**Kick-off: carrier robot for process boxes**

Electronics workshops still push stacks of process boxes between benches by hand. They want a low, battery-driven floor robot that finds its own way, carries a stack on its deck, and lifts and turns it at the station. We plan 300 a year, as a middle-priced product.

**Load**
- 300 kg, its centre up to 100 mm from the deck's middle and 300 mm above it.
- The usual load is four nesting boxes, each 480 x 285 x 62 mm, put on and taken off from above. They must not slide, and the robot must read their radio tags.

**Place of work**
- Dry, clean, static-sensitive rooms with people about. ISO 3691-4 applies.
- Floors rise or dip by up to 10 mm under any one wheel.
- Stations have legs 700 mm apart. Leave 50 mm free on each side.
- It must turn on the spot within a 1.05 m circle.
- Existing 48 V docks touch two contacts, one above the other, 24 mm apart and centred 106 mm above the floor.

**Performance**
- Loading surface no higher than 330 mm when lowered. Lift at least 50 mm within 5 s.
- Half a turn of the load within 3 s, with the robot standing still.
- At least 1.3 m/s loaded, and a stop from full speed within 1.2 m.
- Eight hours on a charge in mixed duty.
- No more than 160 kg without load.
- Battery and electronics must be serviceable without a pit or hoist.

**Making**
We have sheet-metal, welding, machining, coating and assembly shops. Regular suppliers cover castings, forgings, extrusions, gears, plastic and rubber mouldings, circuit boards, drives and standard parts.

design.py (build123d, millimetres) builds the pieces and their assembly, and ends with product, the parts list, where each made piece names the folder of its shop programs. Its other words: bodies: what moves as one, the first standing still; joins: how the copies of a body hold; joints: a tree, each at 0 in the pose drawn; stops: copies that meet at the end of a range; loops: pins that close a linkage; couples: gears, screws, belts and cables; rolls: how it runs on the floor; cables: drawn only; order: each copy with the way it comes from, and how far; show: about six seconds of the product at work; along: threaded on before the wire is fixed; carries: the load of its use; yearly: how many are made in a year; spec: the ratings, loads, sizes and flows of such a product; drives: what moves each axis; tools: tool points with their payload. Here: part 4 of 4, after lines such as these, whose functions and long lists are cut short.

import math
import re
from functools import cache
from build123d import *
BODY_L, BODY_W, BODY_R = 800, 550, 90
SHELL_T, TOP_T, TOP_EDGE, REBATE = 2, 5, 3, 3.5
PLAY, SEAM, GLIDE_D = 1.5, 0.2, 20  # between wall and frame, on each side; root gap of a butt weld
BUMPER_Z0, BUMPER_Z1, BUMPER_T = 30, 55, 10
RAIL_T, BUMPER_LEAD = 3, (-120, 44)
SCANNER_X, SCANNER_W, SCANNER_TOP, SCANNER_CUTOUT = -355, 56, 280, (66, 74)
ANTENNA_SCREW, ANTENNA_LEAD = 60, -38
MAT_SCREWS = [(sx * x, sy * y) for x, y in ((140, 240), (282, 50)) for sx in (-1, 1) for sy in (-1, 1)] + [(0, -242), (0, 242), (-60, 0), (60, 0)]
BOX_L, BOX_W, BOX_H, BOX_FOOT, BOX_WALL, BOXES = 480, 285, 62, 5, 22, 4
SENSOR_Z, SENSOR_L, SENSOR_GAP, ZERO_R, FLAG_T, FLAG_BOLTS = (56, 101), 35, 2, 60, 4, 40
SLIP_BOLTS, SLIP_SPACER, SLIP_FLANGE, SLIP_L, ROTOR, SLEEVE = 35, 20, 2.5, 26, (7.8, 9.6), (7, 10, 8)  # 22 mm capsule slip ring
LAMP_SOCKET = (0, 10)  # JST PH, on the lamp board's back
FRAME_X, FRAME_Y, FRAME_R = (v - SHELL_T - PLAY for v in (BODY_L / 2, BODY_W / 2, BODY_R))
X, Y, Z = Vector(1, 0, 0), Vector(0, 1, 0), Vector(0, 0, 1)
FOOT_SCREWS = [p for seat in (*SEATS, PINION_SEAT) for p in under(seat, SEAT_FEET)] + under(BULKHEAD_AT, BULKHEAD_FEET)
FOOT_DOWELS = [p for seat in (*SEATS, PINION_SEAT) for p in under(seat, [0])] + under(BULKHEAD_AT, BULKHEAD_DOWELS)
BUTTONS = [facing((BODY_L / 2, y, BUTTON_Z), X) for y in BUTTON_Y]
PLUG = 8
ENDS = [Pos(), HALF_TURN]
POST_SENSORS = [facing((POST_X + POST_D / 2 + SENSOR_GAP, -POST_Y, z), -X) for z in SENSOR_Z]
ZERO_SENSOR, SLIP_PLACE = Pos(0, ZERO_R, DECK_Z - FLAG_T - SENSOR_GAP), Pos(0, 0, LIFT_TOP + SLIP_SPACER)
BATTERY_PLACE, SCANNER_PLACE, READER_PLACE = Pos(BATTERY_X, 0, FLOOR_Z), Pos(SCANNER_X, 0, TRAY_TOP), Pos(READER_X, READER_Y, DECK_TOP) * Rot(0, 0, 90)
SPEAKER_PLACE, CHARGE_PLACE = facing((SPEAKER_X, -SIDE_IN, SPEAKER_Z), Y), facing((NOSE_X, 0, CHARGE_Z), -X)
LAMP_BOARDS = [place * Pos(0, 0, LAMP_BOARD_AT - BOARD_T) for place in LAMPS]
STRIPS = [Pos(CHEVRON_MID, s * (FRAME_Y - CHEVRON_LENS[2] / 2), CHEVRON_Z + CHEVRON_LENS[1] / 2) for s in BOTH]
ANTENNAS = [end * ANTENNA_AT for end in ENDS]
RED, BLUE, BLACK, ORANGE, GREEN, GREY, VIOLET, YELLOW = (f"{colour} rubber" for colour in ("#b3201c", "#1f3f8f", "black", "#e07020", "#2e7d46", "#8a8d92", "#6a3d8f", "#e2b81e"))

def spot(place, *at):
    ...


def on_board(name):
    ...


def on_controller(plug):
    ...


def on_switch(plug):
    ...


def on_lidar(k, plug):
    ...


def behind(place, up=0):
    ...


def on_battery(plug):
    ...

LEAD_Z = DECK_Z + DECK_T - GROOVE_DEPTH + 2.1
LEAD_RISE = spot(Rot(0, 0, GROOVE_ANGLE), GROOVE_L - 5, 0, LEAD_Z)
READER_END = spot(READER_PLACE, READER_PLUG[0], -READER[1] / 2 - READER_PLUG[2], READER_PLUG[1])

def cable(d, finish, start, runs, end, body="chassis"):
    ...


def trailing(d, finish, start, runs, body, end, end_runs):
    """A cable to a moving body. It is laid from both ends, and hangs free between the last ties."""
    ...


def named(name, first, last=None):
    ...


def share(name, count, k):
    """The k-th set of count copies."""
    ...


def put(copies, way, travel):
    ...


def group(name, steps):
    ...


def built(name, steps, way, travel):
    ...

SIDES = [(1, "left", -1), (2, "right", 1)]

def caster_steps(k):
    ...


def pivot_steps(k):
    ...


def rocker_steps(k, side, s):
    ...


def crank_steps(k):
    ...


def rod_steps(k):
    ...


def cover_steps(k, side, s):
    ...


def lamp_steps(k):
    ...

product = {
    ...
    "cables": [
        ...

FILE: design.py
        cable(3, BLACK, on_board("rear bumper"), "z223 x-11y-178 x201 x237z187 z175 y-146z143 z44 y112 x379 x387y120", spot(ENDS[1], -FRAME_X - RAIL_T, *BUMPER_LEAD)),
        cable(3, GREY, on_board("reset"), "z219 y-168 x202 x282z138 x318 x362y-125", behind(BUTTONS[2])),
        cable(3, GREY, on_board("brake release"), "z229 x3y-196 x191 x239z181 x319 y-160 x361z138", behind(BUTTONS[3])),
        cable(3, GREY, on_board("main key"), "z237 x10y-206 x198 x250y-176z165 y123 x300z133 x340y160", behind(BUTTONS[0], -5)),  # the converter's remote-on
        cable(3, YELLOW, on_board("charger pilot"), "z232 x211 x248y-150z171 y119 x299z133 x340y125", behind(BUTTONS[1], -5)),
        cable(3, BLACK, on_board("front left lamp"), "z209 x-144y-262 x-288 x-312z185 x-326 x-356.2y-231.2", spot(LAMP_BOARDS[0], *LAMP_SOCKET, -3)),
        cable(3, BLACK, on_board("front right lamp"), "z213 x-144y-152 x-218 y-118z179 y-50 x-304y36 x-324 y200 x-356.2y231.2", spot(LAMP_BOARDS[1], *LAMP_SOCKET, -3)),
        cable(3, BLACK, on_board("rear left lamp"), "z203 x20z221 x200 x242z179 x336 x356.2y-231.2", spot(LAMP_BOARDS[2], *LAMP_SOCKET, -3)),
        cable(3, BLACK, on_board("rear right lamp"), "z209 y-176 y-152z185 x16 x26y-142 x132 x140y-134 x206 x220z199 y30 x238y48 y114 z173 x356.2y231.2", spot(LAMP_BOARDS[3], *LAMP_SOCKET, -3)),
        cable(3, BLACK, on_board("left strip"), "z209 x-65.5y-134 z171 y-269", spot(STRIPS[0], -75, 0, 2)),
        cable(3, BLACK, on_board("right strip"), "z213 x-65.5y-200 y102 y144z171 y269", spot(STRIPS[1], -75, 0, 2)),
        # Signals
        cable(3, GREY, on_battery(3), "y112 z165 x346y160z143", behind(BUTTONS[0], 5)),  # main key
        cable(4, VIOLET, on_controller(0), "y-148 x240 y-58 y-42z208 y90 x262y114z214 x300 x330z204", on_battery(2)),  # battery management
        cable(5, GREY, on_controller(11), "y-136 z166 x-104 z201 x-127y-158", on_switch(3)),  # Ethernet
        cable(5, GREY, spot(SCANNER_PLACE, SCANNER_W / 2 + PLUG, 0, 38), "x-311 x-295z194 x-237 x-217z174 y-134 x-173 x-146z201", on_switch(4)),  # obstacle scanner
        cable(5, GREY, on_lidar(0, 1), "x-283y170 x-257 y144z180 y108 x-245y96 y-16 y-38z201 y-160 x-203 x-191y-148 x-165", on_switch(5)),  # front laser scanner
        cable(5, GREY, on_lidar(1, 1), "x273y-160 x251 x231z186 x-55 x-79z210 x-95 x-109y-146 x-125 x-146z189", on_switch(1)),  # rear laser scanner
        cable(3, BLACK, on_controller(4), "y-158 y-150z200 y-132 z174 x-10y-210 x-166 y-232z152", spot(SPEAKER_PLACE, 0, 0, 28)),  # speaker
        cable(3, BLACK, on_controller(10), "y-158 x48y-138 x36 x14z186 x-98 x-110y-150 x-202 y-178 x-220z204 z268", spot(ANTENNAS[0], -ANTENNA_LEAD, 0, 0)),  # front antenna
        cable(3, BLACK, on_controller(8), "y-138 x142z186 x220 y178 z268", spot(ANTENNAS[1], -ANTENNA_LEAD, 0, 0)),  # rear antenna
        cable(3, GREY, on_controller(1), "y-154 y-142z204 x254 z134 y-110z101", spot(POST_SENSORS[1], 0, 0, -SENSOR_L)),  # lift up
        cable(3, GREY, on_controller(7), "y-150 x168z186 x206 x214y-142 x240 z56 x254y-128 y-110", spot(POST_SENSORS[0], 0, 0, -SENSOR_L)),  # lift down
        trailing(3, GREY, on_controller(3), "y-158 y-142z208 x60 y-104", "lift", spot(ZERO_SENSOR, 0, 0, -SENSOR_L), "z180 x60 y40"),  # turntable zero
        trailing(4, BLACK, on_controller(9), "y-148 x72z186 x40 x20z206 y-110", "lift", spot(SLIP_PLACE, 0, 0, -SLIP_L), "z176 y-15"),  # slip ring
        cable(4, BLACK, Vector(0, 0, LEAD_Z), f"x{LEAD_RISE.X}y{LEAD_RISE.Y} z{READER_END.Z}", READER_END, "turntable"),  # tag reader
    ],
    "order": [
        {"put": ["Floor plate-1"]},
        put(named("Cross wall", 1, 2), Z, 60), put(named("Long rib", 1, 2), Z, 220), put("Side frame-1", -Y, 20), put("Side frame-2", Y, 20), put("Guide shelf-1", X, 30), put("Guide shelf-2", -X, 30),
        put("Nose plate-1", Z, 30), put("Bumper rail-1", -X, 420), put("Bumper rail-2", X, 420), put([*named("Cover lug", 1, 12), *named("End lug", 1, 4)], Z, 30),
        put("Edge liner-1", -X, 15), put("Edge liner-2", X, 15), *[put(share("Glide", 6, k), Y * s, 5) for k, side, s in SIDES], put(named("Glide", 13, 14), -X, 5), put(named("Glide", 15, 16), X, 5),
        put(named("Seat dowel", 1, len(FOOT_DOWELS)), Z, 20), put(named("Rubber buffer", 1, 6), Z, 20),
        put("Speaker-1", Y, 20), put(named("Speaker screw", 1, 4), Y, 30),
        put(named("Proximity switch", 1, 2), X, 40), put(named("Switch nut", 1, 2), -X, 30),
        put(named("Linear bushing", 1, 4), Z, 120), put(named("Bushing screw", 1, 16), Z, 25),
        *[step for k, side, s in SIDES for step in rocker_steps(k, side, s)],
        put(named("Seat screw", 1, 8), -Z, 25),
        *built("lift unit", [
            "Lift bulkhead-1",
            *built("lift drive", ["Lift gearbox-1, Lift motor-1, Lift output-1", put("Lift pinion-1", -X, 40), put("Set screw-1", Y, 12)], X, 60), put(named("Lift drive screw", 1, 4), -X, 40),
            *crank_steps(1), *crank_steps(2), *built("outboard seat", ["Pinion seat-1", put("Pinion bearing outer ring-1, Pinion bearing inner ring-1", X, 20)], -X, 20),
            put("Cable tray-1", Z, 10), put(named("Cable tray screw", 1, 3), Z, 15)], Z, 220),
        put(named("Seat screw", 13, len(FOOT_SCREWS)), -Z, 25),  # the pinion's seat settles on its bearing and is tightened last
        # The posts go into their bushings first and are tightened last. The rods hang plumb from the lifting frame; each lower screw, started in its eye, carries its spacer.
        put(named("Guide post", 1, 4), Z, 200),
        *built("lifting frame", [
            "Lift plate-1", put([*named("Lift rib", 1, 2), "Cable hanger-1"], -Z, 20), put(named("Ring dowel", 1, 2), Z, 20), put(named("Skirt glide", 1, 2), -X, 5), put(named("Skirt glide", 3, 4), X, 5),
            *[step for k in range(1, 5) for step in rod_steps(k)],
            put("Turn gearbox-1, Turn motor-1, Turn output-1", -Z, 50), put(named("Turn drive screw", 1, 4), Z, 40), put("Turn pinion-1", Z, 40), put("Set screw-2", X, 12)], Z, 220),
        *[{"put": [f"Shoulder screw-{k}", f"Shoulder screw-{k + 2}"], "path": [X * e * 150, Z * 200]} for k, e in ((1, -1), (2, 1))], put(named("Post screw", 1, 4), Z, 30),
        *built("front suspension", ["Front beam-1", put("Caster plate-3", -Y, 40), put("Caster plate-4", Y, 40), *pivot_steps(3), *caster_steps(3), *caster_steps(4)], Z, 260),
        put(named("Seat screw", 9, 12), -Z, 25),
        put(named("Slip ring spacer", 1, 3), Z, 10), put("Slip ring-1, Slip ring rotor-1", Z, 40), put(named("Slip ring screw", 1, 3), Z, 35), put("Rotor sleeve-1", Z, 12), put("Proximity switch-3", Z, 30), put("Switch nut-3", Z, 30),
        *built("control tray", ["Control tray-1", put(named("Standoff", 1, 4), -Z, 15)], Z, 100), put("Driver tray-1", Z, 100), put(named("Tray screw", 1, 8), Z, 15),
        put([*named("Servo driver", 1, 4), "Distribution block-1", "Contactor-1", "Main fuse-1", "Controller-1", "Network switch-1", "Safety controller-1", "Safety board-1"], Z, 80),
        put([*named("Unit screw", 1, 20), *named("Board screw", 1, 4)], Z, 45),
        put("Slewing inner ring-1, Slewing gear ring-1", Z, 50), put(named("Ring screw", 1, 8), Z, 40),
        *[step for k, s in ((1, -1), (2, 1)) for step in (*built(f"scanner {k}", [f"Scanner bracket-{k}", put(f"Laser scanner-{k}", Z, 10), put(share("Scanner screw", 2, k), -Z, 15)], Z, 90),
                                                          put(share("Scanner bracket screw", 2, k), Y * s, 15))],
        group("front tray", ["Front tray-1", put("Obstacle scanner-1, Obstacle scanner window-1", Z, 10), put(named("Scanner screw", 5, 6), -Z, 15)]),
        {"put": ["@front tray"], "path": [X * -20, Z * 80]}, put(named("Tray screw", 9, 12), -X, 15),
        put("Converter-1, Contactor-2", Z, 120), put(named("Unit screw", 21, 24), Z, 60),
        *built("lift skirt", ["Skirt half-1", put("Skirt half-2", X, 10)], Z, 70), put(named("Skirt screw", 1, 2), -X, 12), put(named("Skirt screw", 3, 4), X, 12),
        put("Battery-1", Z, 210), put(named("Battery screw", 1, 4), Z, 210),
        put("Bumper edge-1", -X, 420), put("Bumper edge-2", X, 420),
        *built("shell", [
            "Shell wall-1", put("Stop cup-1", X, 10), put("Stop cup-2", -X, 10), put(named("Nose lug", 1, 2), X, 10), put(named("Clinch nut", 5, 6), -X, 10), *[step for k in range(1, 5) for step in lamp_steps(k)],
            *[step for k, e in ((1, -1), (2, 1)) for step in (put(f"Stop button-{k}", X * e, 60), put(f"Panel nut-{k}", X * -e, 35))],
            put([*named("Key switch", 1, 2), "Charging socket-1", "Push button-1"], X, 40), put(named("Panel nut", 3, 6), -X, 35)], Z, 260),
        put("Fuse hatch-1", X, 10), put([*named("Hatch screw", 1, 2), *named("Shell screw", 15, 16)], X, 12), put(named("Shell screw", 13, 14), -X, 12),
        *[step for k, side, s in SIDES for step in (
            put(share("Shell screw", 6, k), Y * s, 12), *built(f"{side} panel", [f"Side panel-{k}", put(f"Chevron lens-{k}", Y * -s, 10), put(f"LED strip-{k}", Z, 5)], Y * s, 30),
            put(share("Panel screw", 4, k), Y * s, 12))],
        *built("charging plate", ["Charging block-1", put(named("Charging bar", 1, 2), -X, 35), put(named("Terminal nut", 1, 2), X, 15)], -X, 50), put(named("Charging block screw", 1, 2), -X, 30),
        # The harness is plugged from above before the tops go on. In service each top comes off under the raised deck; with the deck turned across, the battery is unplugged, unscrewed and lifted out from above.
        # The battery's fuses lie behind the hatch. With a flat pack or a blown main fuse, and the main key on, a hand charger on the rear socket feeds the brakes and the unloaded lift.
        *[step for k, side, s in SIDES for step in cover_steps(k, side, s)],
        *built("deck", [
            "Deck plate-1", put("Zero flag-1", -Z, 10), put(named("Flag screw", 1, 2), -Z, 15), put("Deck mat-1", Z, 10), put(named("Mat screw", 1, len(MAT_SCREWS)), Z, 15),
            put(named("Box bracket", 1, 4), Z, 10), put(named("Box bracket screw", 1, 8), Z, 110), put("Tag reader-1", Z, 10), put(named("Reader screw", 1, 2), -Z, 22)], Z, 30),
        put(named("Deck screw", 1, 8), Z, 35),
        *[put(copy, Z, 110) for copy in (*named("Process box", 1, BOXES), "Coil carrier-1")],
    ],
    "show": [
        {"light": True, "seconds": 0.3},
        {"move": {"roll": 400}, "seconds": 1.5},
        {"move": {"left lift crank": 180}, "seconds": 1.5},
        {"move": {"turntable": 180}, "seconds": 2},
        {"move": {"roll": 0}, "seconds": 1.2},
        {"move": {"left lift crank": 0}, "seconds": 1.3},
    ],
    "spec": {"grams": 122000, "volts": 48, "run_hours": 8, "size": [BODY_L + 2 * (RAIL_T + BUMPER_T - SHELL_T - PLAY), BODY_W + 2 * (RAIL_T + BUMPER_T - SHELL_T - PLAY), None]},
}
